We build machines and want a floor-standing six-axis industrial robot arm of our own. It will load machine tools and pack parts for customers who now buy such arms elsewhere.

1. Volume: 400 a year. Aim for a works cost of 9,000 euros for the arm, with bought parts but without the control cabinet.
2. Payload: 25 kg, with its centre of mass up to 60 mm in front of the tool face and 60 mm off that face's axis.
3. Reach: 1,836 mm from the upright base axis to the wrist centre.
4. Speed: at least 150°/s on the three main axes and 300°/s on the three wrist axes.
5. Travel: at least 150° each way about the base, and at least 115° each way where the wrist bends.
6. Repeatability: ±0.1 mm at the tool face.
7. Mass: 280 kg at most, for the hoists on customers' sites.
8. Floor: four M16 anchors on a 335 mm square. Tool face: ISO 9409-1-50-4-M6.
9. Supply: our existing cabinet gives 220 V three-phase to each motor and 24 V for brakes. Its power cable and its signal cable plug in at the back of the base and must not be interchangeable.
10. Joint positions must survive a night without power.
11. Services: two 8 mm air lines and a 16-wire, 24 V lead, brought from the base to outlets near the root of the forearm.
12. Environment: dust and splashed coolant, IP54.
13. If the control fails at full speed with full load, each main axis must be stopped mechanically without breaking a main structural part. The repair must be possible on site.
14. Our works: the largest milling machine travels 950 mm, and we can't grind gear teeth.

**Design reasoning**

**What 25 kg asks of each joint**

I number the axes J1 to J6 from the floor. With 124 mm from the J5 axis to the tool face, the load's centre lies 184 mm ahead of J5 and 60 mm aside, 193 mm in all. That is 25 × 9.81 × 0.193 = 47 N m at J5, and the same at J4 with the wrist bent. J6 sees 15 N m.

The reach is 200 mm from J1 forward to J2, 790 mm to J3, then √(822² + 200²) = 846 mm to J5. The load therefore puts 245 N × 1.04 m = 255 N m on J3 and 245 N × 1.83 m = 449 N m on J2. By my estimate the links add about 150 and 700 N m.

**An open chain instead of a linkage**

The J3 motor could sit in the turret and work the forearm through a parallel rod. At the elbow, motor and reducer weigh 17.3 kg and cost J2 17.3 × 9.81 × 0.79 = 134 N m. The rod would save that, but it adds bearings and limits how far the forearm folds. I accept the 134 N m.

**Three main joints on cycloidal reducers**

- **J2:** 9.55 N m × 145.6 × 0.85 = 1,180 N m rated, against about 1,150 standing level at full stretch. The 2 kW motor would give only 790. Peak is 3,000 N m.
- **J3:** the reducer limits it to 600 N m, against about 400.
- **J1:** 1,950 N m peak turns roughly 200 kg m² at 9.7 rad/s², so full speed takes 0.3 s. Its bearing sees tilt: J2's peak plus 125 kg at 0.2 m is about 3,250 N m, of 3,920 allowed. Braked upright at that peak, the arm's inertia would add about 900, so the control must limit J2 there.

J1 and J3 share one 2 kW motor type and J5 and J6 one of 400 W, which serves the cost aim.

J1's reducer is hollow, so its motor stands 94 mm behind the axis and drives through 22 and 72 teeth of module 2. The flanks are ground outside. The pair's 0.05 mm of play gives 0.05 / 72 / 36.75 × 1,960 = 0.037 mm at the tool face, fully stretched.

**A wrist with nothing electric in it**

A J6 motor in the wrist body would be simplest. But motor, reducer and tool flange measure 116 + 42 + 14 = 172 mm. Set ahead of the J5 axis, they lengthen the wrist by 48 mm, and live leads must flex through J5. Instead both wrist motors lie across the forearm. One belt drives J5. The other drives a cross shaft on the J5 axis and a pair of mitre gears for J6; the control takes out the coupling between the two axes.

Strain-wave units give J4 137, J5 76 and J6 33 N m rated. J4's motor lies below a hollow unit, on a 25 to 40 tooth belt. The forearm's fork is cut back to clear the wrist at 130°.

**Iron behind the elbow, aluminium in front**

Base, turret and upper arm are ductile iron. The same arm section in aluminium would be less than half as stiff, and at the planned 250 kg the mass limit leaves room for iron. Elbow, forearm and wrist are A356-T6, because their weight loads J2 and J3.

All six are sand cast with one core each: 400 sets don't repay permanent moulds within the cost aim. That asks for draft, 3 mm of stock on seats, and walls of 10 to 11 mm in turret and arm, 8 in the elbow and 6 in the forearm. The upper arm is 971 mm long, more than our mill travels, but both reducer seats lie within reach of one setting and so stay parallel.

Flat plates and brackets are laser-cut steel; the elbow's rear cover and cable cap are sand cast too. Shafts, carriers and joint flanges are turned, and the belt covers milled. The turret's cover is moulded ABS, the one costly tool; it must be spread over several years.

**Eleven leads through a turning base**

A cable loop outside the base would have to pay out 2π × 180 × 340/360 = 1,070 mm over J1's travel. I lead the harness up a 54 mm tube on the axis instead. Each lead has at least 580 mm free to twist: 170° / 0.58 m = 293° a metre, on cable made for 360.

At J2 and J3 the reducer bores are filled by the input gears, so the harness passes outside in 32 mm conduits. Seven leads pass the shoulder and six the elbow; they fill at most half of the 27 mm bore. Five saddles hold the conduits. Air and user lead end on a plate on the elbow.

**Stops that bend before a casting breaks**

Stretched out at full speed, J1 carries about 890 J. A rubber pad held to 40 kN needs 2 × 890 / 40,000 = 44 mm of stroke, so about 110 mm of thickness. At 198 mm radius that takes 32° from each end, and J1 falls below 150°.

I use pressed-in S355 pins that yield. A 30 mm pin bends at 345 MPa × 30³/6 = 1,550 N m; on a 42 mm lever that limits the force to 37 kN, or 48 as it hardens. J2 has the same pin, J3 two of 20 mm. The motor's push, if it goes on, isn't in the 890 J and must be added for each axis before release. A polyurethane cap takes slow touches. A bent pin is sawn off, drilled out and replaced; for J2's the upper arm must come off first.

**Keeping coolant out and positions in**

Flat covers sit on 1.5 mm NBR squeezed to 1.2. Lip seals and O-rings close the joints, and two drains empty the base's drum. The encoders count turns on a lithium cell, mounted on a small cover of its own in the connector plate; cell and holder aren't in the model yet. Power and signal inlets differ in size, so neither plug fits the other.

**Assembly and service**

Turret and base are joined upside down, so that the J1 screws and harness clamp go in from the open foot; then they are turned over. J2's drive and the upper arm follow, then the elbow, built on the bench, then forearm and wrist. The harness is then led on up the arm and plugged in through the elbow's open back. The connector plate is wired 150 mm behind the base on service loops. Wrist belts are tensioned under the side covers.

**Check against the brief**

- **Volume and cost:** not costed; quotes must be summed before release. Sand patterns, shared motors and catalogue drives serve the aim.
- **Payload:** to be tested. J3 to J6 have rated torque in hand, but J2 uses nearly all of its rating at full stretch, so its motor's heat in a real cycle decides, once the links' share is worked out from the model.
- **Reach:** met, 1,836 mm.
- **Speed:** met, 170°/s on the slowest main axis and 350 on the slowest wrist axis, with one case to be tested: lifting the full load at full stretch at 150°/s takes 1,150 × 2.62 / 0.85 = 3.5 kW from J2's 3 kW motor for a moment.
- **Travel:** met, ±170° and ±130°.
- **Repeatability:** to be tested. J1's gears account for 0.037 mm.
- **Mass:** not shown. 250 kg, of 280 allowed, is the planned figure; the pieces' weights must be added up.
- **Floor and tool face, supply, services:** met: 18 mm holes on a 335 mm square, four M6 on a 50 mm circle, 220 V motors, 24 V brakes, two 8 mm air lines, 16 poles. The cabinet's plugs must still be matched to the inlets.
- **Position memory:** to be tested with the power off.
- **IP54 and the overrun stops:** to be tested, with the change of a bent pin on site.
- **Works limits:** met, with the gear flanks ground outside.

Weak spots still open: J4's bearing may see 830 N m of tilt, by estimate, of 849 allowed, with the load as far out as J5 permits; if exact masses raise that past 849, the control must limit J2 and J3 starting together. The elbow conduit bends to 53 mm where 50 is its limit, to be measured over J3's travel. The upper J3 stop pin lies half behind that conduit, so its change must be tried too.

design.py (build123d, millimetres) builds the pieces and their assembly, and ends with product, the parts list, where each made piece names the folder of its shop programs. Its other words: bodies: what moves as one, the first standing still; joins: how the copies of a body hold; joints: a tree, each at 0 in the pose drawn; couples: gears, screws, belts and cables; cables: drawn only; order: each copy with the way it comes from, and how far; show: about six seconds of the product at work; stands: false if it is held, hung or bolted down; mounted: what a wall, door or bench holds; yearly: how many are made in a year; spec: the ratings, loads, sizes and flows of such a product; drives: what moves each axis; tools: tool points with their payload. Part 1 of 5:

FILE: design.py
"""Six-axis handling robot, 25 kg at 1,836 mm: three RV joints and a belt-driven strain-wave wrist."""

import math
from bisect import bisect
from collections import namedtuple
from functools import cache
from itertools import accumulate

from build123d import *


# ---------------------------------------------------------------- Axes
SHOULDER_X, SHOULDER_Z = 200, 495
ARM_LENGTH, ELBOW_OFFSET, FOREARM_LENGTH, WRIST_LENGTH = 790, 200, 822, 124
ARM_ANGLE, FOREARM_ANGLE = 120, 15.5

ARM = Pos(SHOULDER_X, 0, SHOULDER_Z) * Rot(0, -ARM_ANGLE, 0)  # X runs from J2 to J3, Z to the arm's back
ELBOW = Pos((ARM * Pos(ARM_LENGTH, 0, 0)).position) * Rot(0, -FOREARM_ANGLE, 0)  # on J3, X along the forearm
FOREARM = ELBOW * Pos(0, 0, ELBOW_OFFSET)  # X is the J4 axis
WRIST = FOREARM * Pos(FOREARM_LENGTH, 0, 0)  # on J5, X is the J6 axis

# ---------------------------------------------------------------- Shop sizes
DRAFT, STOCK = 1.5, 3  # of the sand castings
FIT, LEAD = 0.04, 0.8  # a pilot's clearance, taken off the shaft; lead-in chamfer
PRESS, SLIP, FLOAT = {15: 0.01, 40: 0.015, 70: 0.015}, 0.015, 0.5  # bearings: the inner ring's grip on its ground m5 seat, by bore; the outer ring's play in its H7 bore, and along it where it floats
GASKET_SHEET, GASKET = 1.5, 1.2  # rubber as cut, and as squeezed
CORNER_CORD, RING_LEAD = 1, 1.4  # an O-ring in the corner of a pilot, and the chamfer that squeezes it by 18 %
POINT = 140  # drills
PITCH = {3: 0.5, 4: 0.7, 5: 0.8, 6: 1, 8: 1.25, 10: 1.5, 12: 1.75, 16: 1.5, 20: 1.5, 25: 1.5}
CLEAR = {3: 3.4, 4: 4.5, 5: 5.5, 6: 6.6, 8: 9, 10: 11, 12: 13.5}
KEYS = {10: (3, 1.4), 14: (5, 2.3), 19: (6, 2.8), 22: (6, 2.8), 45: (6, 2)}  # DIN 6885: shaft, key width, depth in the hub; the hollow 45 takes a small key
DOWEL_GRIP, DOWEL_PLAY, DOWEL_SLOT = 0.02, 0.02, 2  # a dowel's press fit; its play across a slot, and how much longer than wide that slot is
EARTH_PAD, EARTH_THREAD, TOOTHED, LUG = 20, 11, (6.4, 11, 0.7), 1  # an earth point: spot face, depth of its M6, toothed washer DIN 6798 A, and the terminal's thickness

# The stops of J1 to J3: a pin of S355, pressed into a bored socket, meets cast iron 1.5 to 3 degrees past the range. Its polyurethane cap takes a touch at teaching speed.
# In an overrun at full speed, stretched out with 25 kg, the pin bends at the socket's mouth and is replaced. Its plastic moment, at 345 MPa (450 as it hardens), limits the force:
#   J1: 890 J; 1,550 N m on a lever of 42; it bends by 33 degrees at most, over 23 mm, at 37 to 48 kN.
#   J2: 660 J and 160 from the arm's weight; the same pin on a lever of 38; 30 degrees, over 19 mm, at 41 to 53 kN.
#   J3: 205 J and 50; 460 N m on a lever of 20; 32 degrees, over 11 mm, at 23 to 30 kN. Each pin stays engaged beyond 45 degrees.
# Diameter, depth in the socket, height with the cap, diameter under the cap, the cap's diameter and length, and the grip of the fit
Stop = namedtuple("Stop", "d socket height tip cap cap_length grip")
STOP, J3_STOP = Stop(30, 40, 60, 24, 30, 22, 0.04), Stop(20, 34, 24, 20, 28, 22, 0.03)
CAP_FLOOR, OVERRUN = 3, 1.5
J2_RANGE = (-60, 175)


# ---------------------------------------------------------------- Planes and patterns
def up(z, x=0, y=0):
    return Plane((x, y, z), (1, 0, 0), (0, 0, 1))


def down(z, x=0, y=0):
    return Plane((x, y, z), (1, 0, 0), (0, 0, -1))


def near(y, x=0, z=0):
    """Looks toward -Y; its own x and y are X and Z."""
    return Plane((x, y, z), (1, 0, 0), (0, -1, 0))


def far(y, x=0, z=0):
    return Plane((x, y, z), (1, 0, 0), (0, 1, 0))


def front(x, y=0, z=0):
    return Plane((x, y, z), (0, 0, 1), (1, 0, 0))


def back(x, y=0, z=0):
    """Looks toward -X; its own x and y are Z and Y."""
    return Plane((x, y, z), (0, 0, 1), (-1, 0, 0))


def polar(r, angle, at=(0, 0)):
    return (at[0] + r * math.cos(math.radians(angle)), at[1] + r * math.sin(math.radians(angle)))


def ring(d, count, start=0, at=(0, 0)):
    return [polar(d / 2, start + 360 * k / count, at) for k in range(count)]


def paired(points):
    """Points and their mirror images about x, in order round an outline."""
    return [*points, *[(p[0], -p[1], *p[2:]) for p in reversed(points) if p[1]]]


def grid(dx, dy, at=(0, 0)):
    return [(at[0] + i * dx / 2, at[1] + j * dy / 2) for i, j in ((1, 1), (-1, 1), (-1, -1), (1, -1))]


# ---------------------------------------------------------------- Outlines
def outline(corners):
    """A face through corners (x, y), or (x, y, radius) where they are rounded."""
    turns = []
    for a, b, c in zip(corners[-1:] + corners[:-1], corners, corners[1:] + corners[:1]):
        p, r = Vector(b[:2]), b[2] if len(b) > 2 else 0
        u, v = (Vector(a[:2]) - p).normalized(), (Vector(c[:2]) - p).normalized()
        half = math.radians(u.get_angle(v)) / 2
        turns.append((p + u * (r / math.tan(half)), p + (u + v).normalized() * (r / math.sin(half) - r), p + v * (r / math.tan(half))) if r else (p,))
    edges = []
    for turn, following in zip(turns, turns[1:] + turns[:1]):
        if len(turn) > 1:
            edges.append(Edge.make_three_point_arc(*turn))
        if (following[0] - turn[-1]).length > 1e-6:
            edges.append(Edge.make_line(turn[-1], following[0]))
    face = Face(Wire(edges))
    return face if face.normal_at().Z > 0 else -face


def wrapped(wheels):
    """The face inside a cord drawn anticlockwise round circles (x, y, radius)."""
    normals = [math.degrees(math.atan2(b[1] - a[1], b[0] - a[0]) - math.acos((a[2] - b[2]) / math.dist(a[:2], b[:2]))) for a, b in zip(wheels, wheels[1:] + wheels[:1])]
    edges = []
    for wheel, following, come, go in zip(wheels, wheels[1:] + wheels[:1], normals[-1:] + normals[:-1], normals):
        edges.append(Edge.make_three_point_arc(*(polar(wheel[2], come + (go - come) % 360 * t, wheel) for t in (0, 0.5, 1))))
        edges.append(Edge.make_line(polar(wheel[2], go, wheel), polar(following[2], go, following)))
    return Face(Wire(edges))


def oblong(dx, dy, r, at=(0, 0)):
    return outline([(*p, r) for p in grid(dx, dy, at)])


def disc(d, at=(0, 0)):
    return Face(Wire.make_circle(d / 2, Plane((*at, 0))))


def slot(length, d, at):
    return wrapped([(at[0] - length / 2, at[1], d / 2), (at[0] + length / 2, at[1], d / 2)])


def inset(face, by):
    return Face(face.outer_wire().offset_2d(-by))


# ---------------------------------------------------------------- Sculpted bodies
def section(x, y0, y1, z0, z1, n, mid, slope, side):
    """The outline across X at x: y0 to y1 wide at height mid, z0 to z1 high. n: 2 an ellipse, 3 full, 6 nearly square; (above, below) if they differ. Both halves lean in from mid by slope, the draft."""
    y, half, edges = (y0 + y1) / 2, (y1 - y0) / 2, []
    for high, power in zip((z1 - mid, z0 - mid), n if isinstance(n, tuple) else (n, n)):
        if abs(high) < 1e-6:
            edges.append(Edge.make_line((x, y1, mid), (x, y0, mid)))
            continue
        lean = min(slope * abs(high), 0.6 * half)
        turns = [k * math.pi / 400 for k in range(401)]
        rise = [abs(math.sin(t)) ** (2 / power) if 0 < k < 400 else 0 for k, t in enumerate(turns)]
        fine = [Vector(x, y + (half - lean * r) * math.copysign(abs(math.cos(t)) ** (2 / power), math.cos(t)), mid + high * r) for t, r in zip(turns, rise)]
        run = [0, *accumulate((b - a).length for a, b in zip(fine, fine[1:]))]
        spots = [(bisect(run, s := run[-1] * k / 12) - 1, s) for k in range(1, 12)]
        points = [fine[0], *(fine[i] + (fine[i + 1] - fine[i]) * ((s - run[i]) / (run[i + 1] - run[i])) for i, s in spots), fine[-1]]
        ways = [Vector(0, -lean, way * high).normalized() * (run[-1] / 12) for way in (1, -1)]
        edges.append(Edge.make_spline(points, ways, parameters=list(range(13)), scale=False))
    return Wire([edges[side < 0], Edge.make_line((x, y0, mid), (x, y1, mid))] if side else edges)


def rounded(s, depth, how):
    """Rows that close the end s over depth: a "dome", a barrel about "y" or "z" (which narrows at its tip, for draft), or "flat" with an edge of that radius."""
    x, y0, y1, z0, z1, n, mid = s
    y, out = (y0 + y1) / 2, []
    for f in (0.12, 0.2, 0.3, 0.4, 0.5, 0.6, 0.7, 0.8, 0.87, 0.93, 0.97, 0.99, 1):
        fy, fz = {"dome": (f, f), "y": (1, f), "z": (f, 1 - (1 - f) ** 4 * 1.3), "flat": (1, 1)}[how]
        edge = abs(depth) * (1 - f) * (how == "flat")
        out.append((x + depth * (1 - math.sqrt(1 - f * f)), y + (y0 - y) * fy + edge, y + (y1 - y) * fy - edge, mid + (z0 - mid) * fz + edge, mid + (z1 - mid) * fz - edge, n, mid))
    return out


def even(rows):
    """Rows at even steps, on curves that pass through the given ones and never overshoot them: a loft through uneven sections bulges."""
    flat = [(*r[:5], *(r[5] if isinstance(r[5], tuple) else (r[5], r[5])), r[6]) for r in rows]
    steps = [math.hypot(b[0] - a[0], max(abs(v - u) for u, v in zip(a[1:5], b[1:5]))) for a, b in zip(flat, flat[1:])]
    rates = [[(v - u) / h for u, v in zip(a, b)] for a, b, h in zip(flat, flat[1:], steps)]
    slopes = [rates[0], *([2 * p * q / (p + q) if p * q > 0 else 0 for p, q in zip(a, b)] for a, b in zip(rates, rates[1:])), rates[-1]]
    out, count = [], min(max(round(sum(steps) / 15), 20), 40)
    for i in range(count):
        s, k = i * sum(steps) / (count - 1), 0
        while k < len(steps) - 1 and s > steps[k]:
            s, k = s - steps[k], k + 1
        t, h = s / steps[k], steps[k]
        r = [(1 + 2 * t) * (1 - t) ** 2 * a + t * (1 - t) ** 2 * h * p + t * t * (3 - 2 * t) * b + t * t * (t - 1) * h * q for a, b, p, q in zip(flat[k], flat[k + 1], slopes[k], slopes[k + 1])]
        out.append((*r[:5], (r[5], r[6]), r[7]))
    return out


def laid(rows, wall, start, end, past):
    rows = [(*r[:5], r[5] if len(r) > 5 else 2.5, r[6] if len(r) > 6 else (r[3] + r[4]) / 2) for r in rows]
    if wall:
        slope = lambda k, i: (rows[min(k + 1, len(rows) - 1)][i] - rows[max(k - 1, 0)][i]) / (rows[min(k + 1, len(rows) - 1)][0] - rows[max(k - 1, 0)][0])
        rows = [(r[0], *(r[i] + wall * math.hypot(1, slope(k, i)) * (1 if i % 2 else -1) for i in range(1, 5)), *r[5:]) for k, r in enumerate(rows)]
    for way, how in ((1, start), (-1, end)):
        first, rest = (rows[0], rows[1:]) if way > 0 else (rows[-1], rows[-2::-1])
        first = (first[0] + way * (wall if how else -past * bool(wall)), *first[1:])
        rows = ((rounded(first, way * max(how[0] - wall, 1), how[1]) if how else [first]) + rest)[::way]
    return even(rows)


def body(rows, wall=0.0, start=None, end=None, side=0, past=1.0, draft=1.5, at=Plane.XY):
    """A smooth solid along X through rows (x, y0, y1, z0, z1, n, mid); n and mid may be left off; mid = z0 (a flat bottom) is for solid bodies with square or dome ends only.
    start, end: (depth, "dome", "y", "z" or "flat") closes that end inside the first or last x, round or with an edge radius, and the next row lies further in than depth; None cuts it square and leaves it open.
    With wall: the room inside, which runs past an open end. side: 1 or -1 gives only what lies above or below mid; a room then reaches 1 past it, so that a half shell is the one less the other. at: where X, Y and Z lie."""
    rows = [(*r[:6], r[6] - side * bool(wall)) for r in laid(rows, wall, start, end, past)]
    near = [(rows[max(k - 1, 0)], rows[min(k + 1, len(rows) - 1)]) for k in range(len(rows))]
    steep = [min(math.hypot(1, max(abs(b[1] - a[1]), abs(b[2] - a[2])) / (b[0] - a[0])), 4) for a, b in near]
    return Solid.make_loft([at * section(*r, math.tan(math.radians(draft)) * s, side) for r, s in zip(rows, steep)])


# ---------------------------------------------------------------- Features, called inside BuildPart
def revolved(profile, at=Plane.XY):
    return Solid.revolve(Plane.XZ * outline(profile), 360, Axis.Z).moved(at.location)


def turned(profile, at=Plane.XY, mode=Mode.ADD):
    """Revolves corners (radius, height) about the normal of a plane."""
    revolve(Plane(at.origin, at.x_dir, -at.y_dir) * outline(profile), Axis(at.origin, at.z_dir), mode=mode)


def prism(face, at, height, mode=Mode.ADD):
    extrude(at * face, height, dir=at.z_dir, mode=mode)


def drafted(face, at, above, below=0, rounds=0, taper=DRAFT):
    """A solid that narrows away from its parting plane; rounds: the radius of its upper edges."""
    halves = []
    for height, r in ((above, rounds), (-below, 0)):
        if height:
            half = Solid.extrude_taper(face, (0, 0, abs(height)), taper)
            half = half if half.center().Z * height > 0 else half.mirror(Plane.XY)
            halves.append(half.fillet(r, half.faces().sort_by(Axis.Z)[-1].edges()) if r else half)
    return (halves[0].fuse(halves[1]) if halves[1:] else halves[0]).moved(at.location)


def blended(a, b, radius, above=-1000):
    """Two bodies joined by a fillet, where they meet above a height."""
    joined = a.fuse(b)
    return joined.fillet(radius, [edge for edge in new_edges(a, b, combined=joined) if edge.center().Z > above])


# A milled face or pocket: the plane is its floor, and all within the outline goes, up to height.
Milled = namedtuple("Milled", "name plane outline height")
# A round seat: the plane is its mouth, cored is the hole that it is opened from.
Seat = namedtuple("Seat", "name plane d depth cored lead", defaults=(LEAD,))
# Holes from a plane downward. kind: drilled, tapped, reamed, or jig-reamed to the drill's full depth; sunk: diameter and height of a counterbore above the plane.
Holes = namedtuple("Holes", "name plane points d depth kind sunk", defaults=("drilled", None))


def drill_of(holes):
    """Diameter and full depth of the drill that opens these holes."""
    if holes.kind == "tapped":
        return round(holes.d - PITCH[holes.d], 2), holes.depth + 2 * PITCH[holes.d]
    return (round(holes.d - 0.2, 1), holes.depth + (holes.kind == "reamed")) if "reamed" in holes.kind else (holes.d, holes.depth)


def taken_by(cut):
    """The solids that a machined feature takes away."""
    if isinstance(cut, Milled):
        return [Solid.extrude(cut.plane * cut.outline, cut.plane.z_dir * cut.height)]
    r = cut.d / 2
    if isinstance(cut, Seat):
        return [revolved([(0, 1), (r + cut.lead, 1), *([(r + cut.lead, 0), (r, -cut.lead)] if cut.lead else []), (r, -cut.depth), (0, -cut.depth)], cut.plane)]
    d, depth = drill_of(cut)
    mouth = [(0, cut.sunk[1]), (cut.sunk[0] / 2, cut.sunk[1]), (cut.sunk[0] / 2, 0), (r, 0)] if cut.sunk else [(0, 2), (r, 2)]
    pilot = [(d / 2, -cut.depth), (d / 2, -depth)] if depth > cut.depth else []
    hole = revolved([*mouth, (r, -cut.depth), *pilot, (0, -depth - d / 2 / math.tan(math.radians(POINT / 2)))])
    return [hole.moved(cut.plane.location * Pos(p)) for p in cut.points]


def machine(*cuts):
    """Faces and pockets, then seats, then holes."""
    for kind in (Milled, Seat, Holes):
        if tools := [tool for cut in cuts if isinstance(cut, kind) for tool in taken_by(cut)]:
            add(tools, mode=Mode.SUBTRACT)


def zero_hole(joint, plane):
    """Each link has one beside its neighbour's: a two-pin gauge drops in at the joint's zero"""
    return Holes(f"{joint} zero hole", plane, [(0, 0)], 4, 5, "jig-reamed")


def stop_socket(joint, plane, stop):
    return Seat(f"socket of the {joint} stop pin", plane, stop.d, stop.socket, 0)


def earth_pad(plane):
    """Spot-faced, and left bare when the casting is painted."""
    return Milled("earth pad", plane, disc(EARTH_PAD), STOCK + 1)


def keyway(d, low, high):
    width, depth = KEYS[d]
    prism(oblong(d / 2 + depth, width, 0, ((d / 2 + depth) / 2, 0)), up(low), high - low, Mode.SUBTRACT)


def key_on(d, low, high):
    """The key that a bought shaft comes with."""
    width, depth = KEYS[d]
    prism(oblong(width, width - FIT, 0, (d / 2 + depth - 0.3 - width / 2, 0)), up(low), high - low)


# ---------------------------------------------------------------- Bought drives
# Servo motors to catalogue sizes: flange on z = 0, shaft toward +z, plugs toward +x.
Servo = namedtuple("Servo", "frame flange stator brake encoder pilot spigot pcd screw shaft shoulder end tap")
SERVO_3000 = Servo(130, 12, 165, 50, 30, 110, 6, 145, 8, 22, 7, 52, 6)
SERVO_2000 = Servo(110, 12, 102, 33, 30, 95, 5, 130, 8, 19, 6, 47, 6)
SERVO_750 = Servo(80, 8, 84, 32, 26, 70, 3, 90, 5, 19, 4, 35, 5)
SERVO_400 = Servo(60, 7, 60, 26, 30, 50, 3, 70, 4, 14, 4, 30, 5)

# A dowel in an output face: its size, where it stands, and how deep it sits there. The pilot centres the link and the dowel only clocks it, so its free end runs in a slot that points at the axis.
# It is pressed into an RV reducer's carrier. No anvil reaches behind a strain-wave unit's output: there it is pressed into the link, and the slot is the output's.
Dowel = namedtuple("Dowel", "d length at depth")

# RV reducers to catalogue sizes: output face on z = 0, motor toward +z. nose, seat and length: where flange and pilot begin and end.
Rv = namedtuple("Rv", "outside pilot output nose seat length bore screw case_holes out_screw out_holes dowel")
CLUSTER = [(64.5, a) for a in (-30, -15, 0, 15, 30)] + [(48.5, -20), (48.5, 20)]
RV_120C = Rv(250, 210, 180, 20, 45, 70, 71, 10, ring(233, 14, 180 / 14), 12, ring(123, 9), Dowel(10, 24, (-61.5, 0), 12))
RV_125N = Rv(221, 186, 160, 28, 58, 80, 26, 10, ring(204, 16, 11.25), 10, [polar(r, a + k) for k in (0, 120, 240) for r, a in CLUSTER], Dowel(10, 24, (-64.5, 0), 12))
RV_60N = Rv(183, 150, 130, 22, 46, 68, 24, 8, ring(168, 16, 11.25), 8, [polar(51, a + k) for k in (0, 120, 240) for a in (-36, -18, 0, 18, 36)], Dowel(8, 20, (-51, 0), 10))
RV_PILOT, RV_THREAD = 5, 22  # how deep the output sits in its recess; its tapped holes

# Strain-wave units, sealed and greased for life: catalogue gear sets, which their maker builds to order into these cases, with the input shaft on its own bearings.
# Output face on z = 0, input toward +z. The case's flange lies from low to high.
Wave = namedtuple("Wave", "outside pilot output low high length screw case_holes out_screw out_holes dowel")
WAVE_40 = Wave(170, 100, 115, 5, 46, 62, 6, ring(158, 12, 15), 6, ring(100, 12, 15), Dowel(6, 40, (50, 0), 9))
WAVE_25 = Wave(107, 86, 64, 30, 38, 38, 4, ring(97, 12, 15), 6, ring(46, 8, 22.5), Dowel(6, 14, (13, 0), 6))
WAVE_20 = Wave(88, 70, 62, 3, 13, 42, 4, ring(79, 8, 22.5), 4, ring(50, 8, 22.5), Dowel(6, 14, (25, 0), 7))


def motor_holes(m):
    return ring(m.pcd, 4, 45)


def dowel_hole(joint, plane, reducer, through=0, grip=0):
    """In the link that lies on a reducer's output, or behind a flange of that thickness."""
    pin = reducer.dowel
    return Holes(f"{joint} dowel hole", plane, [pin.at], pin.d - grip, pin.length - pin.depth - through + 0.5, "reamed")


def slot_for(pin):
    return slot(DOWEL_SLOT, pin.d + DOWEL_PLAY, pin.at)


def dowel_slot(joint, plane, reducer):
    """In the link that lies on an RV output"""
    depth = reducer.dowel.length - reducer.dowel.depth + 0.5
    return Milled(f"{joint} dowel slot", plane.offset(-depth), slot_for(reducer.dowel), depth)


# ---------------------------------------------------------------- Base
PLATE, PLATE_TOP, BASE_PARTING = 390, 20, 8
ANCHORS, ANCHOR_HOLE, EYES = grid(335, 335), 18, grid(296, 396)  # M16 anchor bolts, M12 lifting eyes
DOWELS = [(130, 170), (-130, -170)]
DRUM_FOOT, DRUM_TOP_R, DRUM_BORE, DRUM_TOP = 180, 176, 166, 193
DECK_UNDER, DECK_TOP, J1_SEAT, J1_HEADS = 44, 58, 62, 42
BOX_BACK, BOX_HALF, BOX_NECK, BOX_TOP, BOX_WALL = -300, 158, 116, 150, 9
BOX_MIDDLE, WINDOW = 79, (102, 256)  # the window behind the connector plate
PANEL_SCREWS = [(z, y) for z in (-60, 60) for y in (-140, -47, 47, 140)]
STOP_R, STOP_HALF, STOP_TOP, STOP_FOOT = (170, 214), 14, 190, (32, 170)  # the block that J1's stop pin meets; half width and top of its blend into the box
FLOOR_RECESS, FLOOR_SCREWS, SILL = (364, 8), ring(348, 12, 15), 22  # the bottom cover; a sill keeps its threads blind under the cables
TUBE_OD, TUBE_ID, TUBE_COLLAR, TUBE_TOP = 60, 54, (72, 4), 200
FOOT_SCREWS = [(0, 39), (0, -39)]  # they hold the harness clamp under the deck
BASE_EARTH, EARTH_BOSS = back(-262, 108, 36).rotated((0, 30, 0)), (26, 26, 43)  # on a boss that looks up at the window and ends under the terminal's barrel
J1_OUTLET, OUTLET_RING = polar(61.5, 260), (10, 2)  # old grease leaves under the reducer, by a hose to the connector plate
DRAINS = [Plane((*polar(DRUM_FOOT, a), DECK_TOP + 5.5), (0, 0, 1), (*polar(1, a), 0)) for a in (60, 110)]  # on the far side, level with the deck

BASE_JIG = [
    Holes("connector plate screws", back(BOX_BACK, 0, BOX_MIDDLE), PANEL_SCREWS, 5, 12, "tapped"),
    Holes("earth screw", BASE_EARTH, [(0, 0)], 6, EARTH_THREAD, "tapped"),
    *[Holes("drain", at, [(0, 0)], 10, 26) for at in DRAINS],
    zero_hole("J1", back(-STOP_R[1], 0, STOP_TOP - 12)),
]
BASE_CUTS = [
    Milled("foot", down(0), oblong(PLATE + 50, PLATE + 90, 40).cut(disc(2 * DRUM_BORE - 70)), STOCK),
    Milled("seat of the screw heads", down(J1_HEADS), disc(154).cut(disc(30)), STOCK),
    Holes("grease outlet", down(J1_HEADS), [(J1_OUTLET[0], -J1_OUTLET[1])], 10, J1_SEAT - J1_HEADS - 2, "tapped"),
    Holes("harness clamp screws", down(J1_HEADS), FOOT_SCREWS, 5, 12, "tapped"),
    Seat("recess of the bottom cover", down(0), *FLOOR_RECESS, 2 * DRUM_BORE, 0),
    Holes("bottom cover screws", down(FLOOR_RECESS[1]), FLOOR_SCREWS, 5, 7, "tapped"),
    Holes("anchor holes", down(0), ANCHORS, ANCHOR_HOLE, PLATE_TOP + 1),
    *[Milled("anchor seat", up(PLATE_TOP - 2), disc(34, p), 6) for p in ANCHORS],
    Holes("dowel holes", down(0), [(x, -y) for x, y in DOWELS], 12, 14, "reamed"),
    Holes("threads for lifting eyes", down(0), EYES, 12, PLATE_TOP + 4, "tapped"),
    Milled("rim", up(DRUM_TOP), disc(2 * DRUM_TOP_R + 50).cut(disc(2 * DRUM_BORE - 40)), STOCK),
    Milled("top of the reducer seat", up(J1_SEAT + RV_PILOT), disc(RV_120C.output + 40).cut(disc(30)), STOCK),
    Seat("reducer seat", up(J1_SEAT + RV_PILOT), RV_120C.output, RV_PILOT, 40),
    Seat("recess of the guard tube", up(J1_SEAT), TUBE_COLLAR[0], TUBE_COLLAR[1], 48, 0.5),
    Seat("cable way", up(J1_SEAT - TUBE_COLLAR[1]), TUBE_ID, J1_SEAT - J1_HEADS, 48, 0),
    Seat("recess of the outlet's O-ring", up(J1_SEAT, *J1_OUTLET), OUTLET_RING[0] + 2 * OUTLET_RING[1], 1.55, 0, 0),
    dowel_slot("J1", up(J1_SEAT), RV_120C),
    Holes("reducer screws", up(J1_SEAT), RV_120C.out_holes, CLEAR[12], J1_SEAT - J1_HEADS + 1),
    Milled("seat of the connector plate", back(BOX_BACK, 0, BOX_MIDDLE), oblong(190, 2 * BOX_HALF + 60, 30).cut(oblong(WINDOW[0] - 30, WINDOW[1] - 30, 10)), 2 * STOCK + 1),
    earth_pad(BASE_EARTH),
    *BASE_JIG,
]


@cache
def base_blank():
    half, lug = PLATE / 2, EYES[0]
    side = [(half, -half, 9), (lug[0] + 30, -half, 12), (lug[0] + 14, -lug[1] - 15, 24), (lug[0] - 14, -lug[1] - 15, 24), (lug[0] - 32, -half, 24)]
    side += [(-x, y, r) for x, y, r in reversed(side)]
    box = [(BOX_BACK - 2 * STOCK, BOX_HALF, 10), (-208, BOX_HALF, 24), (-192, BOX_NECK, 18), (-100, BOX_NECK, 12)]
    drum = revolved([(0, 0), (DRUM_FOOT, 0), (DRUM_TOP_R, DRUM_TOP + STOCK), (0, DRUM_TOP + STOCK)])
    with BuildPart() as blank:
        add(drafted(outline(paired(side)), up(BASE_PARTING), PLATE_TOP - BASE_PARTING, BASE_PARTING + STOCK, 3))
        turned([(0, PLATE_TOP - 3), (DRUM_FOOT + 11, PLATE_TOP - 3), (DRUM_FOOT, PLATE_TOP + 3, 10), (DRUM_FOOT - 2, PLATE_TOP + 20), (0, PLATE_TOP + 20)])
        add(blended(drum, drafted(outline(paired(box)), up(BASE_PARTING), BOX_TOP - BASE_PARTING, 0, 6, 1.2), 8, PLATE_TOP))
        add(drafted(oblong(STOP_R[1] - STOP_R[0] + 4, 2 * STOP_HALF + 2, 6, (-sum(STOP_R) / 2 + 1, 0)), up(BOX_TOP - 4), STOP_TOP - BOX_TOP + 4, 0, 4))
        add(Solid.make_loft([(up(z) * oblong(STOP_R[1] - STOP_R[0] - less, 2 * half, 8, (-sum(STOP_R) / 2 + 2, 0))).outer_wire() for z, half, less in ((BOX_TOP - 4, STOP_FOOT[0], 0), (STOP_FOOT[1], STOP_HALF - 1, 3))]))
        pad = J1_SEAT + RV_PILOT + STOCK
        turned([(0, pad), (101, pad), (104, DECK_TOP, 4), (DRUM_BORE - 3, DECK_TOP, 8), (DRUM_BORE, DRUM_TOP + 2 * STOCK), (0, DRUM_TOP + 2 * STOCK)], mode=Mode.SUBTRACT)
    return blank.part


@cache
def base_prints():
    with BuildPart() as prints:
        turned([(0, -STOCK), (DRUM_BORE, -STOCK), (DRUM_BORE - 2, -30), (0, -30)])
        turned([(0, J1_SEAT), (25, J1_SEAT), (23.5, J1_SEAT + 30), (0, J1_SEAT + 30)])
        add(drafted(oblong(42, WINDOW[1] + 10, 0, (BOX_BACK - 21.5, 0)), up(BASE_PARTING), BOX_MIDDLE + WINDOW[0] / 2 - BASE_PARTING + 4, 0, taper=1.1))
    return prints.part


@cache
def base_core():
    room = [(BOX_BACK + 16, BOX_HALF - BOX_WALL - 2, 6), (-215, BOX_HALF - BOX_WALL - 2, 14), (-199, BOX_NECK - BOX_WALL - 2, 27), (-100, BOX_NECK - BOX_WALL - 2)]
    with BuildPart() as core:
        prism(outline(paired(room)), up(BASE_PARTING + BOX_WALL), BOX_TOP - BASE_PARTING - 2 * BOX_WALL)
        turned([(0, DECK_UNDER - 1), (DRUM_TOP_R + 1, DECK_UNDER - 1, 8), (DRUM_TOP_R - 1, BOX_TOP), (0, BOX_TOP)], mode=Mode.SUBTRACT)
        turned([(0, 0), (DRUM_FOOT + 22, 0), (DRUM_FOOT + 2, SILL, 4), (0, SILL)], mode=Mode.SUBTRACT)
        x, y, _ = BASE_EARTH.origin
        boss = Solid.extrude(up(BASE_PARTING) * oblong(*EARTH_BOSS[:2], 3, (x + 4, y)), (0, 0, EARTH_BOSS[2] - BASE_PARTING))
        add(boss.split(BASE_EARTH.offset(STOCK), Keep.BOTTOM), mode=Mode.SUBTRACT)
        turned([(0, -STOCK), (DRUM_BORE, -STOCK), (DRUM_BORE, DECK_UNDER, 8), (80, DECK_UNDER, 4), (73, J1_HEADS - STOCK), (25, J1_HEADS - STOCK), (25, J1_SEAT), (0, J1_SEAT)])
        prism(oblong(*WINDOW, 12), back(BOX_BACK + 20, 0, BOX_MIDDLE), 40)
        add(base_prints())
    return core.part


def make_base():
    with BuildPart() as base:
        add(base_blank())
        add(base_core(), mode=Mode.SUBTRACT)
        machine(*BASE_CUTS)
    return base.part


# ---------------------------------------------------------------- Turret
UPRIGHT = Plane((0, 0, 0), (0, 0, 1), (0, 1, 0))  # rows run up Z: height, back, front, near side, far side
BOWL = [(z, x0, x1, -y, y, n, 0) for z, x0, x1, y, n in [
    (192, -181, 181, 181, 2), (226, -188, 190, 182, 2), (250, -195, 217, 184, 2), (274, -202, 234, 187, 2), (302, -208, 219, 189, 2.1),
    (324, -198, 200, 188, 2.1), (343, -180, 181, 178, 2.1), (360, -159, 162, 150, 2.1), (378, -134, 142, 117, 2.1), (400, -102, 118, 78, 2.1)]]
CROWN = [(-230, 170), (-230, 303), (-150, 357, 300), (-55, 392, 330), (260, 392), (260, 170)]  # the top, seen from the side
CROWN_AXIS, CROWN_EDGE = Axis((0, 0, -600), (1, 0, 0)), 25
TURRET_FOOT = 197
TURRET_WALL, TURRET_FLOOR = 10, 190
RIM_Z, RIM_SLOPE, HOOD_X = 335, 9, 65  # the seam of the black cover
RIM, HOOD = up(RIM_Z).rotated((0, -RIM_SLOPE, 0)), back(HOOD_X)
COVER_SCREWS = paired([(-179, 66), (-70, 161), (46, 160)])
BARREL_R, LEG_R, LEG_NEAR, LEG_FAR = 124, 370, -19, 66
J2_OUTPUT, J2_MOTOR = -80, 70
J2_SEAT, J1_CASE = J2_OUTPUT + RV_125N.seat, J1_SEAT + RV_120C.seat
J1_MODULE, J1_PINION, J1_WHEEL = 2, 22, 72
J1_MOTOR_X = -J1_MODULE * (J1_PINION + J1_WHEEL) / 2
J1_BEARING, J1_SEAL, GEAR_ROOF = (70, 90, 10), (TUBE_OD, 75, 8), 166
OUTLET_Y, OUTLET = -226, [(-152, 228, 6), (-10, 228, 10), (-45, 314, 10), (-152, 314, 6)]
OUTLET_WINDOW = [(-135, 234, 10), (-42, 234, 6), (-30, 243, 6), (-62, 303, 8), (-135, 303, 10)]
OUTLET_SCREWS = [(-144, 236), (-23, 237), (-53, 306), (-144, 306)]
CONDUIT, OUTLET_CLAMP, OUTLET_ANGLE = 32, (-55, 268), 27
NOTCH, NOTCH_DEPTH = wrapped([(*polar(r, OUTLET_ANGLE, OUTLET_CLAMP), CONDUIT / 2 + 3) for r in (0, 50)]), CONDUIT + 3
LEG_PLUG = (268, 372)  # the J2 cables leave through a gland opposite this plug
J2_STOP_R, J2_STOP_LEAD = 131, 3  # J2's stop pin stands on the arm's inner face, so many degrees behind its middle line
J2_LUG_Y, J2_LUG_R, J2_LUGS = -50, 116, ((150, 42), (143, 35))  # the cast lugs that it meets: their height and inner radius; outer radius and length of the front and of the rear one
TURRET_CLAMPS = grid(60, 276)  # threads that hold the casting on the mill; plugged afterwards
J1_PORTS, J2_PORT = [(31, 48), (31, -48)], (82, 0)  # for grease
J1_STOP_R, J1_STOP_Z = 198, 232  # J1's stop pin hangs under the turret's front; it is round
J1_STOP_BOSS, J1_STOP_ROOM = (48, 58), (60, 62)  # the boss of its socket, and the room in which it bends
MARK_BACK, MARK_Z = -213, 211  # the lug of J1's zero hole
CLAMP_AT, CLAMP_SPAN, POST_HEIGHT = (-46, -104), 62, 35  # the harness clamp that turns with the turret stands on two posts
POSTS = [(CLAMP_AT[0], CLAMP_AT[1] + side * CLAMP_SPAN / 2) for side in (1, -1)]

TURRET_JIG = [
    Holes("clamping threads", up(TURRET_FLOOR + STOCK), TURRET_CLAMPS, 10, 36, "tapped"),
    Holes("clamp posts", up(TURRET_FLOOR + STOCK), POSTS, 6, 10, "tapped"),
    Holes("leg plug", near(LEG_NEAR), [LEG_PLUG], 10, 15, "tapped"),
    Holes("gland thread", far(LEG_FAR), [(LEG_PLUG[0], -LEG_PLUG[1])], 25, 16, "tapped"),
    zero_hole("J1", back(MARK_BACK, 0, MARK_Z)),
    zero_hole("J2", up(SHOULDER_Z + BARREL_R, SHOULDER_X, -6)),
]
TURRET_CUTS = [
    Milled("reducer face", down(J1_CASE), disc(300).cut(disc(RV_120C.pilot - 30)), 2 * STOCK),
    Seat("J1 reducer seat", down(J1_CASE), RV_120C.pilot, 24, RV_120C.pilot - 2 * STOCK),
    Holes("J1 case screws", down(J1_CASE), RV_120C.case_holes, 10, 19, "tapped"),
    Milled("gear room's roof", down(GEAR_ROOF), disc(118).cut(disc(56)), STOCK),
    Seat("centre gear's bearing", down(GEAR_ROOF), J1_BEARING[1] + SLIP, J1_BEARING[2] + FLOAT, 62, 0.5),
    Seat("relief for its inner ring", down(GEAR_ROOF + J1_BEARING[2] + FLOAT), 82, 1, 62, 0),
    Milled("J1 motor face", up(TURRET_FLOOR), oblong(196, 114, 12, (-53, 0)), 24),
    Seat("J1 motor seat", up(TURRET_FLOOR, J1_MOTOR_X), SERVO_2000.pilot, SERVO_2000.spigot + 1, 51, 0.5),
    Holes("J1 motor screws", up(TURRET_FLOOR, J1_MOTOR_X), motor_holes(SERVO_2000), 8, 15, "tapped"),
    Seat("seal seat", up(TURRET_FLOOR), J1_SEAL[1], J1_SEAL[2], 62, 0.5),
    Seat("way of the guard tube", up(TURRET_FLOOR - J1_SEAL[2]), TUBE_OD + 6, 6, 62, 0),
    Holes("J1 grease port", up(TURRET_FLOOR), J1_PORTS, 10, 27, "tapped"),
    Milled("room of the J1 stop pin", down(J1_STOP_Z), oblong(*J1_STOP_ROOM, 11, (J1_STOP_R + 10, 0)), J1_STOP_Z - TURRET_FOOT + 2),
    stop_socket("J1", down(J1_STOP_Z, J1_STOP_R), STOP),
    *[Holes("cover screws", up(RIM_Z + x * math.tan(math.radians(RIM_SLOPE))), [(x, y), (x, -y)], 5, 10, "tapped") for x, y in COVER_SCREWS[:3]],
    Milled("J2 reducer face", near(J2_SEAT, SHOULDER_X, SHOULDER_Z), disc(2 * J2_LUG_R - 3).cut(disc(RV_125N.pilot - 30)), STOCK),
    Seat("J2 reducer seat", near(J2_SEAT, SHOULDER_X, SHOULDER_Z), RV_125N.pilot, 24, RV_125N.pilot - 2 * STOCK),
    Holes("J2 case screws", near(J2_SEAT, SHOULDER_X, SHOULDER_Z), RV_125N.case_holes, 10, 18, "tapped"),
    Milled("outlet face", near(OUTLET_Y), oblong(190, 130, 12, (-82, 271)), STOCK),
    Milled("conduit's notch", near(OUTLET_Y + NOTCH_DEPTH), NOTCH, NOTCH_DEPTH),
    Holes("outlet screws", near(OUTLET_Y), OUTLET_SCREWS, 5, 10, "tapped"),
    Milled("J2 motor face", far(J2_MOTOR, SHOULDER_X, SHOULDER_Z), disc(206).cut(disc(SERVO_3000.pilot - 30)), STOCK),
    Seat("J2 motor seat", far(J2_MOTOR, SHOULDER_X, SHOULDER_Z), SERVO_3000.pilot, 23, SERVO_3000.pilot - 2 * STOCK),
    Holes("J2 motor screws", far(J2_MOTOR, SHOULDER_X, SHOULDER_Z), motor_holes(SERVO_3000), 8, 15, "tapped"),
    Holes("J2 grease port", far(J2_MOTOR, SHOULDER_X, SHOULDER_Z), [J2_PORT], 10, 25, "tapped"),
    *TURRET_JIG,
]


def crown(wall=0):
    face = inset(outline(CROWN), wall) if wall else outline(CROWN)
    return Solid.revolve((Plane.XZ * face).rotate(CROWN_AXIS, -20), 40, CROWN_AXIS)


@cache
def bowl(wall=0):
    """The skin of turret and cover together, or the room inside it."""
    with BuildPart() as skin:
        add(body(BOWL, wall, at=UPRIGHT))
        add(crown(wall), mode=Mode.INTERSECT)
        fillet(skin.edges().filter_by(lambda e: e.center().Z > 320 and e.geom_type != GeomType.LINE and e.bounding_box().min.Z > 280), CROWN_EDGE - wall)
    return skin.part


def cover_room(rim=0, hood=0):
    """All that lies above the rim and behind the hood, by these gaps."""
    corners = [*((x, RIM_Z + rim + x * math.tan(math.radians(RIM_SLOPE))) for x in (-260, HOOD_X - hood)), (HOOD_X - hood, 420), (-260, 420)]
    return Solid.extrude(near(220) * outline(corners), (0, -440, 0))


def leg_outline(wall=0):
    r, big, z = BARREL_R - wall, LEG_R - wall, SHOULDER_Z
    hub, centre = (SHOULDER_X, z), (SHOULDER_X + BARREL_R - LEG_R, z)
    foot = polar(big, -math.degrees(math.asin((z - 206 - wall) / big)), centre)
    with BuildSketch() as leg:
        with BuildLine():
            ThreePointArc(foot, polar(big, -25, centre), polar(r, 0, hub))
            ThreePointArc(polar(r, 0, hub), polar(r, 90, hub), polar(r, 180, hub))
            Polyline(polar(r, 180, hub), (SHOULDER_X - r, foot[1]), foot)
        make_face()
    return leg.face()


@cache
def shoulder_leg():
    """The shoulder's barrel and the leg under it, with their edges rounded."""
    with BuildPart() as leg:
        add(drafted(leg_outline(), near(0), -LEG_NEAR, LEG_FAR))
        for end, r in ((0, 7), (-1, 14)):
            fillet(leg.faces().sort_by(Axis.Y)[end].edges().filter_by(lambda e: e.center().Z > 230), r)
    return leg.part


def j2_lug(end):
    """The front (0) or rear (1) lug, seen from the side. Its flank points at J2; the rear one runs on down as a buttress, on to the hood."""
    way, hub, (outer, length) = 2 * end - 1, (SHOULDER_X, SHOULDER_Z), J2_LUGS[end]
    flank = J2_RANGE[end] + J2_STOP_LEAD + way * (OVERRUN + math.degrees(math.asin(STOP.cap / 2 / J2_STOP_R)))
    face = [polar(r, flank, hub) for r in (J2_LUG_R, outer)]
    heel = [polar(length, flank + way * 90, p) for p in reversed(face)]
    if end:
        x, foot = SHOULDER_X - BARREL_R + 3, CROWN[-2][1] - 7
        heel = [heel[0], (x, heel[0][1]), (x, foot), (x + 34, foot), *(polar(J2_LUG_R + 2, flank + a, hub) for a in (36, 18))]
    return outline([(*p, 4) for p in face + heel])


@cache
def turret_blank():
    stock = J1_CASE - STOCK
    outlet = drafted(inset(outline(OUTLET), -3), near(-80), -OUTLET_Y + STOCK - 80, taper=1.1)
    with BuildPart() as blank:
        add(blended(blended(bowl(), shoulder_leg(), 8, 300), outlet, 6))
        turned([(0, 150), (200, 150), (200, TURRET_FOOT + 2), (150, TURRET_FOOT - 3), (0, TURRET_FOOT - 3)], mode=Mode.SUBTRACT)
        turned([(0, stock - 9), (102, stock - 3), (131, stock), (134, 160, 8), (161, 169, 6), (163, 205), (0, 205)])
        turned([(0, 0), (116, 0), (113, -J2_SEAT + STOCK), (0, -J2_SEAT + STOCK)], near(0, SHOULDER_X, SHOULDER_Z))
        turned([(0, 0), (102, 0), (98, J2_MOTOR + STOCK), (0, J2_MOTOR + STOCK)], far(0, SHOULDER_X, SHOULDER_Z))
        add(drafted(oblong(J1_STOP_BOSS[0], STOP.socket, 3, (J1_STOP_R, J1_STOP_Z - STOCK + STOP.socket / 2)), near(0), J1_STOP_BOSS[1] / 2, J1_STOP_BOSS[1] / 2))  # J1 stop
        add(drafted(oblong(44, 24, 5, (MARK_BACK + 22, MARK_Z)), near(0), 14, 14))  # J1 zero mark
        add([drafted(j2_lug(end), near(0), -J2_LUG_Y, 16) for end in (0, 1)])  # J2 stops
    return blank.part


@cache
def turret_prints():
    stock = J1_CASE - STOCK
    with BuildPart() as prints:
        turned([(0, stock - 45), (RV_120C.pilot / 2 - STOCK, stock - 25), (RV_120C.pilot / 2 - STOCK, stock + 4), (0, stock + 4)])
        turned([(0, -J2_SEAT - 4), (RV_125N.pilot / 2 - STOCK, -J2_SEAT - 4), (RV_125N.pilot / 2 - STOCK - 1, 50), (0, 50)], near(0, SHOULDER_X, SHOULDER_Z))
        turned([(0, J2_MOTOR - 4), (SERVO_3000.pilot / 2 - STOCK, J2_MOTOR - 4), (SERVO_3000.pilot / 2 - STOCK - 1, 100), (0, 100)], far(0, SHOULDER_X, SHOULDER_Z))
        add(drafted(inset(outline(OUTLET_WINDOW), -2.5), near(-100), 155, taper=1.1))
    return prints.part


@cache
def turret_room():
    hub = near(0, SHOULDER_X, SHOULDER_Z)
    with BuildPart() as room:
        add(bowl(TURRET_WALL))
        turned([(0, 150), (200, 150), (200, 222), (168, 210), (150, 205), (0, 205)], mode=Mode.SUBTRACT)
        turned([(0, TURRET_FLOOR + STOCK), (149, TURRET_FLOOR + STOCK), (160, 214), (0, 214)])
        prism(oblong(200, 260, 0, (SHOULDER_X - BARREL_R + 102, 290)), near(LEG_FAR - 1), LEG_FAR - LEG_NEAR - 2, Mode.SUBTRACT)
        prism(leg_outline(12).cut(disc(2 * BARREL_R - 6, (SHOULDER_X, SHOULDER_Z))).faces().sort_by(Axis.Y)[0], near(LEG_FAR - 13), LEG_FAR - LEG_NEAR - 24)
        prism(oblong(90, 164, 8, (105, 288)), near(LEG_FAR - 14), LEG_FAR - LEG_NEAR - 26)
        prism(oblong(*(size + 2 * TURRET_WALL for size in J1_STOP_ROOM), 20, (J1_STOP_R + 10, 0)), up(TURRET_FOOT), J1_STOP_Z + TURRET_WALL - TURRET_FOOT, Mode.SUBTRACT)  # wall and boss of the J1 stop
        turned([(0, 0), (J1_STOP_BOSS[1] / 2 + 1, 0), (J1_STOP_BOSS[1] / 2 - 1, STOP.socket + 8, 6), (0, STOP.socket + 8)], up(J1_STOP_Z, J1_STOP_R), Mode.SUBTRACT)
        for x, y in COVER_SCREWS:  # bosses for the cover's screws
            z = RIM_Z + x * math.tan(math.radians(RIM_SLOPE))
            turned([(0, z - 24), (7, z - 20), (11, z - 8), (11, z + 8), (0, z + 8)], up(0, x, y), Mode.SUBTRACT)
        pilot, roof = RV_120C.pilot / 2 - STOCK, GEAR_ROOF - STOCK
        turned([(0, J1_CASE), (pilot, J1_CASE), (pilot, 134), (121, 138, 4), (121, GEAR_ROOF + 4, 6), (60, GEAR_ROOF + 4, 3), (54, roof), (31, roof), (31, 200), (0, 200)])
        for x, y in ring(SERVO_2000.pcd, 4, 45, (J1_MOTOR_X, 0))[::3]:
            turned([(0, GEAR_ROOF - 1), (8, GEAR_ROOF - 1), (11, GEAR_ROOF + 6), (0, GEAR_ROOF + 6)], up(0, x, y), Mode.SUBTRACT)
        prism(disc(51, (J1_MOTOR_X, 0)), up(GEAR_ROOF - 4), 40)
        pilot, spigot = RV_125N.pilot / 2 - STOCK, SERVO_3000.pilot / 2 - STOCK
        turned([(0, -J2_SEAT), (pilot, -J2_SEAT), (pilot, -5), (108, -12, 6), (108, 21 - J2_MOTOR, 14), (spigot, 21 - J2_MOTOR), (spigot, -J2_MOTOR), (0, -J2_MOTOR)], hub)
        add(turret_prints())
    return room.part


def make_turret():
    with BuildPart() as turret:
        add(turret_blank())
        add(cover_room(), mode=Mode.SUBTRACT)
        add(turret_room(), mode=Mode.SUBTRACT)
        machine(*TURRET_CUTS)
    return turret.part


COVER_WALL, COVER_SEAT, COVER_FOOT, COVER_HOLE = 3, 7, 10, 5.8  # the holes are ISO 273 coarse, for the scatter of the shrinkage
COVER_BOSS, COVER_WEB = 8.5, 4  # radius of the boss round a screw's scallop, and how far it runs on into the wall
FOAM, COVER_GAPS = (6, 10), (3.9, 6.5)  # the seals on the rim and on the hood as cut, and as squeezed; the cover's feet set the first gap


def cover_seats():
    return [up(RIM_Z + x * math.tan(math.radians(RIM_SLOPE)) + COVER_SEAT, x, y) for x, y in COVER_SCREWS]


@cache
def cover_halves():
    """The solid dome with its screw scallops and the feet under them, and the room inside."""
    with BuildPart() as dome:
        add(bowl())
        add(cover_room(*COVER_GAPS), mode=Mode.INTERSECT)
        add([foot & cover_room() for foot in (revolved([(0, -10), (COVER_FOOT / 2 - 0.3, -10), (COVER_FOOT / 2, -1), (0, -1)], seat) for seat in cover_seats())])
        for seat in cover_seats():
            turned([(0, -12), (COVER_HOLE / 2, -12), (COVER_HOLE / 2, 0), (7, 0), (8.2, 60), (0, 60)], seat, Mode.SUBTRACT)
    with BuildPart() as lining:
        add(bowl(COVER_WALL))
        for seat, (x, y) in zip(cover_seats(), COVER_SCREWS):
            boss = wrapped([(0, 0, COVER_BOSS), (*polar(COVER_WEB, math.degrees(math.atan2(y, x))), COVER_BOSS)])
            add(drafted(boss, seat.offset(-10), 60, taper=-1.2), mode=Mode.SUBTRACT)
            fillet(lining.edges(Select.NEW), COVER_WALL / 2)
    return dome.part, lining.part


def make_turret_cover():
    dome, lining = cover_halves()
    with BuildPart() as cover:
        add(dome)
        add(lining, mode=Mode.SUBTRACT)
    return cover.part


# ---------------------------------------------------------------- Upper arm
ARM_INNER, ARM_PARTING, ARM_WALL, ARM_FLOOR = 95, 112, 11, 102  # distances from the robot's middle plane, but for the wall's thickness
ARM_ROWS = [(x, z0, z1, ARM_INNER, y, (5, 6), ARM_PARTING) for x, z0, z1, y in [  # along the arm, front edge, back edge, outer face
    (-98, -98, 98, 142), (10, -98, 98, 148), (100, -88, 92, 174), (180, -74, 89, 193), (260, -61, 89, 201), (340, -50, 90, 204), (420, -43, 92, 204),
    (500, -41, 94, 203), (580, -45, 96, 198), (660, -55, 98, 182), (720, -68, 95, 162), (780, -82, 86, 143), (873, -83, 83, 138)]]
J3_OUTPUT = -86
LOWER_POCKET = [(0, 0, 88), (110, 3, 66), (172, 8, 44), (110, 3, 66)]
UPPER_POCKET = [(ARM_LENGTH, 0, 73), (695, 15, 61), (646, 21, 44), (695, 15, 61)]
BRACKET_Y, BRACKET = -135.5, (96, 74, 6)
BRACKETS = [near(BRACKET_Y, 162, 6).rotated((0, -4, 0)), near(BRACKET_Y, 666, 22).rotated((0, 7, 0))]
BRACKET_SCREWS, SADDLE_ROWS, SADDLE_SPAN = [(0, 28), (0, -28)], (-36, 36), 54
CLIPS = [near(-199, 259, 14).rotated((0, -5, 0)), near(-198, 561, 26).rotated((0, 3, 0))]
CLIP_SCREWS = [(0, 20), (0, -20)]
J2_PLUG, J3_PLUGS = polar(42, -175), [(-30, 0), (30, 0)]  # for grease
HUB_CAP_SCREWS = ring(128, 3, 60)

ARM_STOP, ARM_STOP_AT, ARM_STOP_Y = 52, polar(J2_STOP_R, J2_STOP_LEAD), -88  # a spot face on the inner side, and a boss under the clamp plate, hold J2's stop pin
ARM_WEB, ARM_WEB_Y, ARM_WEB_BLEND = [(0, 0, 85), (ARM_STOP_AT[0], -ARM_STOP_AT[1], 66)], -79, 5  # a web on the inner face carries the open pocket's floor into the shoulder hub
ARM_CLAMPS = Holes("clamping holes", far(ARM_WEB_Y), [(x, -z) for x, z in ((98, -8), (98, 22), (682, 10), (682, 34))], 9, ARM_WEB_Y + ARM_INNER + ARM_WALL + 3)  # they hold the casting on the mill, and drain the pockets
ARM_EARTH = near(-112, 188, 6)  # on a boss under the lower clamp plate, clear of the pocket's wet floor

ARM_CUTS = [
    Milled("face of the shoulder hub", far(J2_OUTPUT + RV_PILOT), disc(200), STOCK),
    Seat("J2 output seat", far(J2_OUTPUT + RV_PILOT), RV_125N.output, RV_PILOT, 0),
    Milled("face of the elbow hub", far(J3_OUTPUT, ARM_LENGTH).offset(RV_PILOT), disc(160), STOCK),
    Seat("J3 output seat", far(J3_OUTPUT + RV_PILOT, ARM_LENGTH), RV_60N.output, RV_PILOT, 0),
    Milled("face of the stop pad", far(ARM_STOP_Y, *ARM_STOP_AT), disc(ARM_STOP), 22),
    stop_socket("J2", far(ARM_STOP_Y, *ARM_STOP_AT), STOP),
    Milled("seat of the J2 screws", near(-ARM_FLOOR), disc(160), STOCK + 1),
    Holes("J2 output screws", near(-ARM_FLOOR), RV_125N.out_holes, CLEAR[10], ARM_FLOOR + J2_OUTPUT + 1),
    Holes("J2 grease port", far(J2_OUTPUT), [(J2_PLUG[0], -J2_PLUG[1])], 10, ARM_FLOOR + J2_OUTPUT + 3, "tapped"),
    Milled("seat of the J3 screws", near(-ARM_FLOOR, ARM_LENGTH), disc(140), STOCK + 1),
    Holes("J3 output screws", near(-ARM_FLOOR, ARM_LENGTH), RV_60N.out_holes, CLEAR[8], ARM_FLOOR + J3_OUTPUT + 1),
    Holes("J3 grease ports", near(-ARM_FLOOR, ARM_LENGTH), J3_PLUGS, 10, ARM_FLOOR + J3_OUTPUT + 3, "tapped"),
    Holes("hub cap screws", near(-ARM_FLOOR, ARM_LENGTH), HUB_CAP_SCREWS, 4, 8, "tapped"),
    *[Milled("bracket boss", seat, disc(26, p), STOCK) for seat in BRACKETS for p in BRACKET_SCREWS],
    *[Holes("bracket screws", seat, BRACKET_SCREWS, 6, 12, "tapped") for seat in BRACKETS],
    *[Milled("clip seat", seat, oblong(16, 57, 6), 4) for seat in CLIPS],
    *[Holes("clip screws", seat, CLIP_SCREWS, 5, 14, "tapped") for seat in CLIPS],
    earth_pad(ARM_EARTH),
    Holes("earth screw", ARM_EARTH, [(0, 0)], 6, EARTH_THREAD, "tapped"),
    dowel_slot("J2", far(J2_OUTPUT), RV_125N),
    dowel_slot("J3", far(J3_OUTPUT, ARM_LENGTH), RV_60N),
    zero_hole("J2", up(ARM_ROWS[1][2], 5, -ARM_PARTING)),
    zero_hole("J3", up(92.5, ARM_LENGTH, -96)),
]


@cache
def arm_blank():
    with BuildPart() as blank:
        web = drafted(wrapped(ARM_WEB), far(-ARM_FLOOR), ARM_FLOOR + ARM_WEB_Y, rounds=ARM_WEB_BLEND)
        add(blended(body(ARM_ROWS, start=(98, "z"), end=(83, "z"), at=Plane.XZ), web, ARM_WEB_BLEND))
        turned([(0, -110), (91, -110), (89.5, J2_OUTPUT + RV_PILOT + STOCK), (0, J2_OUTPUT + RV_PILOT + STOCK)], far(0))
        turned([(0, -120), (76, -120), (92.6, -117), (93, -ARM_PARTING), (92, J3_OUTPUT - 1), (73, J3_OUTPUT - 1), (72, J3_OUTPUT + RV_PILOT + STOCK), (0, J3_OUTPUT + RV_PILOT + STOCK)], far(0, ARM_LENGTH))
    return blank.part


@cache
def arm_prints():
    return [drafted(wrapped(pocket), near(-ARM_FLOOR - STOCK), 120, taper=1.1) for pocket in (LOWER_POCKET, UPPER_POCKET)]


@cache
def arm_core():
    with BuildPart() as core:
        add(body(ARM_ROWS[2:-2], ARM_WALL, at=Plane.XZ))
        add(arm_prints())
        for seat in BRACKETS:
            for p in BRACKET_SCREWS:
                turned([(0, -40), (11, -40), (9, STOCK), (0, STOCK)], seat.shift_origin(seat.from_local_coords(p)), Mode.SUBTRACT)
        turned([(0, 10), (STOP.d - 1, 10), (STOP.d - 3, STOP.socket + 5, 4), (0, STOP.socket + 5)], near(ARM_STOP_Y, *ARM_STOP_AT), Mode.SUBTRACT)
        turned([(0, -12), (EARTH_PAD / 2, -12), (EARTH_PAD / 2 - 1.5, STOCK), (0, STOCK)], ARM_EARTH, Mode.SUBTRACT)
    return core.part


def make_upper_arm():
    with BuildPart() as arm:
        add(arm_blank())
        add(arm_core(), mode=Mode.SUBTRACT)
        machine(*ARM_CUTS, ARM_CLAMPS)
    return arm.part


# ---------------------------------------------------------------- Elbow
HEAD_R, ELBOW_R, ELBOW_WALL = 90, 100, 8
HEAD_ROWS = [(x, -r, r, z0, ELBOW_OFFSET + r, (2, n), ELBOW_OFFSET) for x, r, z0, n in [  # along the forearm, radius, keel, fullness below
    (-96, 89.5, 48, 2.2), (-84, 90, 4, 2.1), (-55, 90, -36, 2), (0, 90, -56, 2), (55, 90, -58, 2.1), (87, 90, -48, 2.2), (103, 90, -20, 2.3), (119, 90, 20, 2.3),
    (133, 90, 52, 2.3), (149, 90, 80, 2.2), (167, 90, 98, 2.1), (190, 90, 107, 2), (214, 90, 110, 2), (235, 90, 110, 2)]]
NOSE, COLLAR_R = 239, 91
SEAM = Plane((-50, 0, ELBOW_OFFSET), (0, 0, 1), (-1, 0, 0)).rotated((0, 20, 0))  # of the rear cover; its x runs up the seam
REAR_TOP, REAR_BOTTOM, REAR_HALF, REAR_FULL = 95, -121, 89.5, (2, 2.9)
REAR_SCREWS = paired([(72, 46), (-20, 80), (-105, 44)])
CAP_AT, CAP_Y, CAP_TURN = (89, 203), 94, -105
CAP, USER = (Plane((CAP_AT[0], y, CAP_AT[1]), (0, 0, -1), (0, y, 0)).rotated((0, -CAP_TURN - 90, 0)) for y in (-CAP_Y, CAP_Y))
CAP_SCREWS = paired([polar(54, 59), polar(54, 135)])
PADS, PAD_TOP = (56, 123), 299
J3_FACE, J3_MOTOR = -84, 78
J3_SEAT = J3_OUTPUT + RV_60N.seat
J4_OUTPUT, J4_SEAL = 232, (140, WAVE_40.outside, 12)  # one bore centres the reducer and holds the seal, which stops on its case
J4_SEAT, J4_CENTRES, J4_LEDGE = J4_OUTPUT - WAVE_40.high, 60, 130  # belt 285-5M
J4_PLATE_SCREWS = grid(18, 92, (15, 0))
J3_STOP_ANGLES, J3_STOP_BOSS = (35, 61), 21  # the arm's edges meet two stop pins; the upper one lies half behind the conduit
J3_STOPS = [polar(123, a) for a in J3_STOP_ANGLES]
JUNCTION, JUNCTION_SCREWS = back(20, 0, ELBOW_OFFSET + 28), [(10, 13), (10, -13)]  # a rib under the roof carries the plugs of the wrist's harness
MARK_X, MARK_PROUD, MARK_HALF = 232, 4, 12  # the pads of J4's zero holes, under the collar and under the flange

ELBOW_JIG = [
    Holes("J4 case screws", front(J4_SEAT, 0, ELBOW_OFFSET), WAVE_40.case_holes, WAVE_40.screw, 16, "tapped"),
    Holes("junction plate screws", JUNCTION, JUNCTION_SCREWS, 5, 14, "tapped"),
    zero_hole("J3", back(-ELBOW_R, -34)),
    zero_hole("J4", down(ELBOW_OFFSET - COLLAR_R - MARK_PROUD, MARK_X)),
]
ELBOW_CUTS = [
    Milled("face of the barrel", near(J3_FACE), disc(2 * ELBOW_R + 8).cut(disc(160)), STOCK),
    Seat("room of the J3 reducer", near(J3_FACE), RV_60N.outside + 3, J3_SEAT - J3_FACE, RV_60N.pilot - 2 * STOCK),
    Seat("J3 reducer seat", near(J3_SEAT), RV_60N.pilot, 24, RV_60N.pilot - 2 * STOCK),
    Holes("J3 case screws", near(J3_SEAT), RV_60N.case_holes, 8, 18, "tapped"),
    *[Milled("face of a J3 stop", near(J3_FACE), disc(2 * J3_STOP_BOSS + 16, p), STOCK + 2) for p in J3_STOPS],
    *[stop_socket("J3", near(J3_FACE, *p), J3_STOP) for p in J3_STOPS],
    *[Milled("cap face", face, disc(156).cut(disc(66)), STOCK) for face in (CAP, USER)],
    *[Holes("cap screws", face, CAP_SCREWS, 4, 10, "tapped") for face in (CAP, USER)],
    Milled("J3 motor face", far(J3_MOTOR), disc(176).cut(disc(SERVO_2000.pilot - 30)), STOCK),
    Seat("J3 motor seat", far(J3_MOTOR), SERVO_2000.pilot, 8, SERVO_2000.pilot - 2 * STOCK),
    Holes("J3 motor screws", far(J3_MOTOR), motor_holes(SERVO_2000), 8, 15, "tapped"),
    Milled("face of the nose", front(NOSE, 0, ELBOW_OFFSET), disc(2 * COLLAR_R + 30).cut(disc(130)), 2 * STOCK),
    Seat("seat of the J4 reducer and its seal", front(NOSE, 0, ELBOW_OFFSET), WAVE_40.outside, NOSE - J4_SEAT, WAVE_40.pilot - 2 * STOCK),
    Seat("way of the J4 reducer's hub", front(J4_SEAT, 0, ELBOW_OFFSET), WAVE_40.pilot + 1, 16, WAVE_40.pilot - 2 * STOCK, 0),
    *[Milled("motor ledge", back(J4_LEDGE, 0, ELBOW_OFFSET - J4_CENTRES), disc(15, p), 2) for p in J4_PLATE_SCREWS],
    Holes("motor plate screws", back(J4_LEDGE, 0, ELBOW_OFFSET - J4_CENTRES), J4_PLATE_SCREWS, 5, 14, "tapped"),
    Milled("accessory pads", up(PAD_TOP), oblong(130, 110, 12, (sum(PADS) / 2, 0)), 2 * STOCK),
    Holes("accessory threads", up(PAD_TOP), [(x, y) for x in PADS for y in (-22, 22)], 6, 9, "tapped"),
    Milled("seam of the rear cover", SEAM, oblong(262, 220, 40, (-16, 0)).cut(oblong(130, 90, 40, (-12, 0))), 2 * STOCK + 1),
    Holes("rear cover screws", SEAM, REAR_SCREWS, 5, 10, "tapped"),
    *ELBOW_JIG,
]


def rear_rows(levels):
    """The rear cover's outline at heights over the seam, drawn in by so much."""
    return [(h, -REAR_HALF + by, REAR_HALF - by, REAR_BOTTOM + by, REAR_TOP - by, REAR_FULL, 0) for h, by in levels]


def on_seam(seam):
    return Plane(seam.origin, seam.z_dir, seam.x_dir)


def behind_seam(height, roof=0):
    return Solid.extrude(Plane(SEAM.from_local_coords((-170, 0, 0)), SEAM.y_dir, SEAM.x_dir) * outline([(-120, height), (0, height + roof + 1e-9), (120, height), (120, 200), (-120, 200)]), SEAM.x_dir * 340)
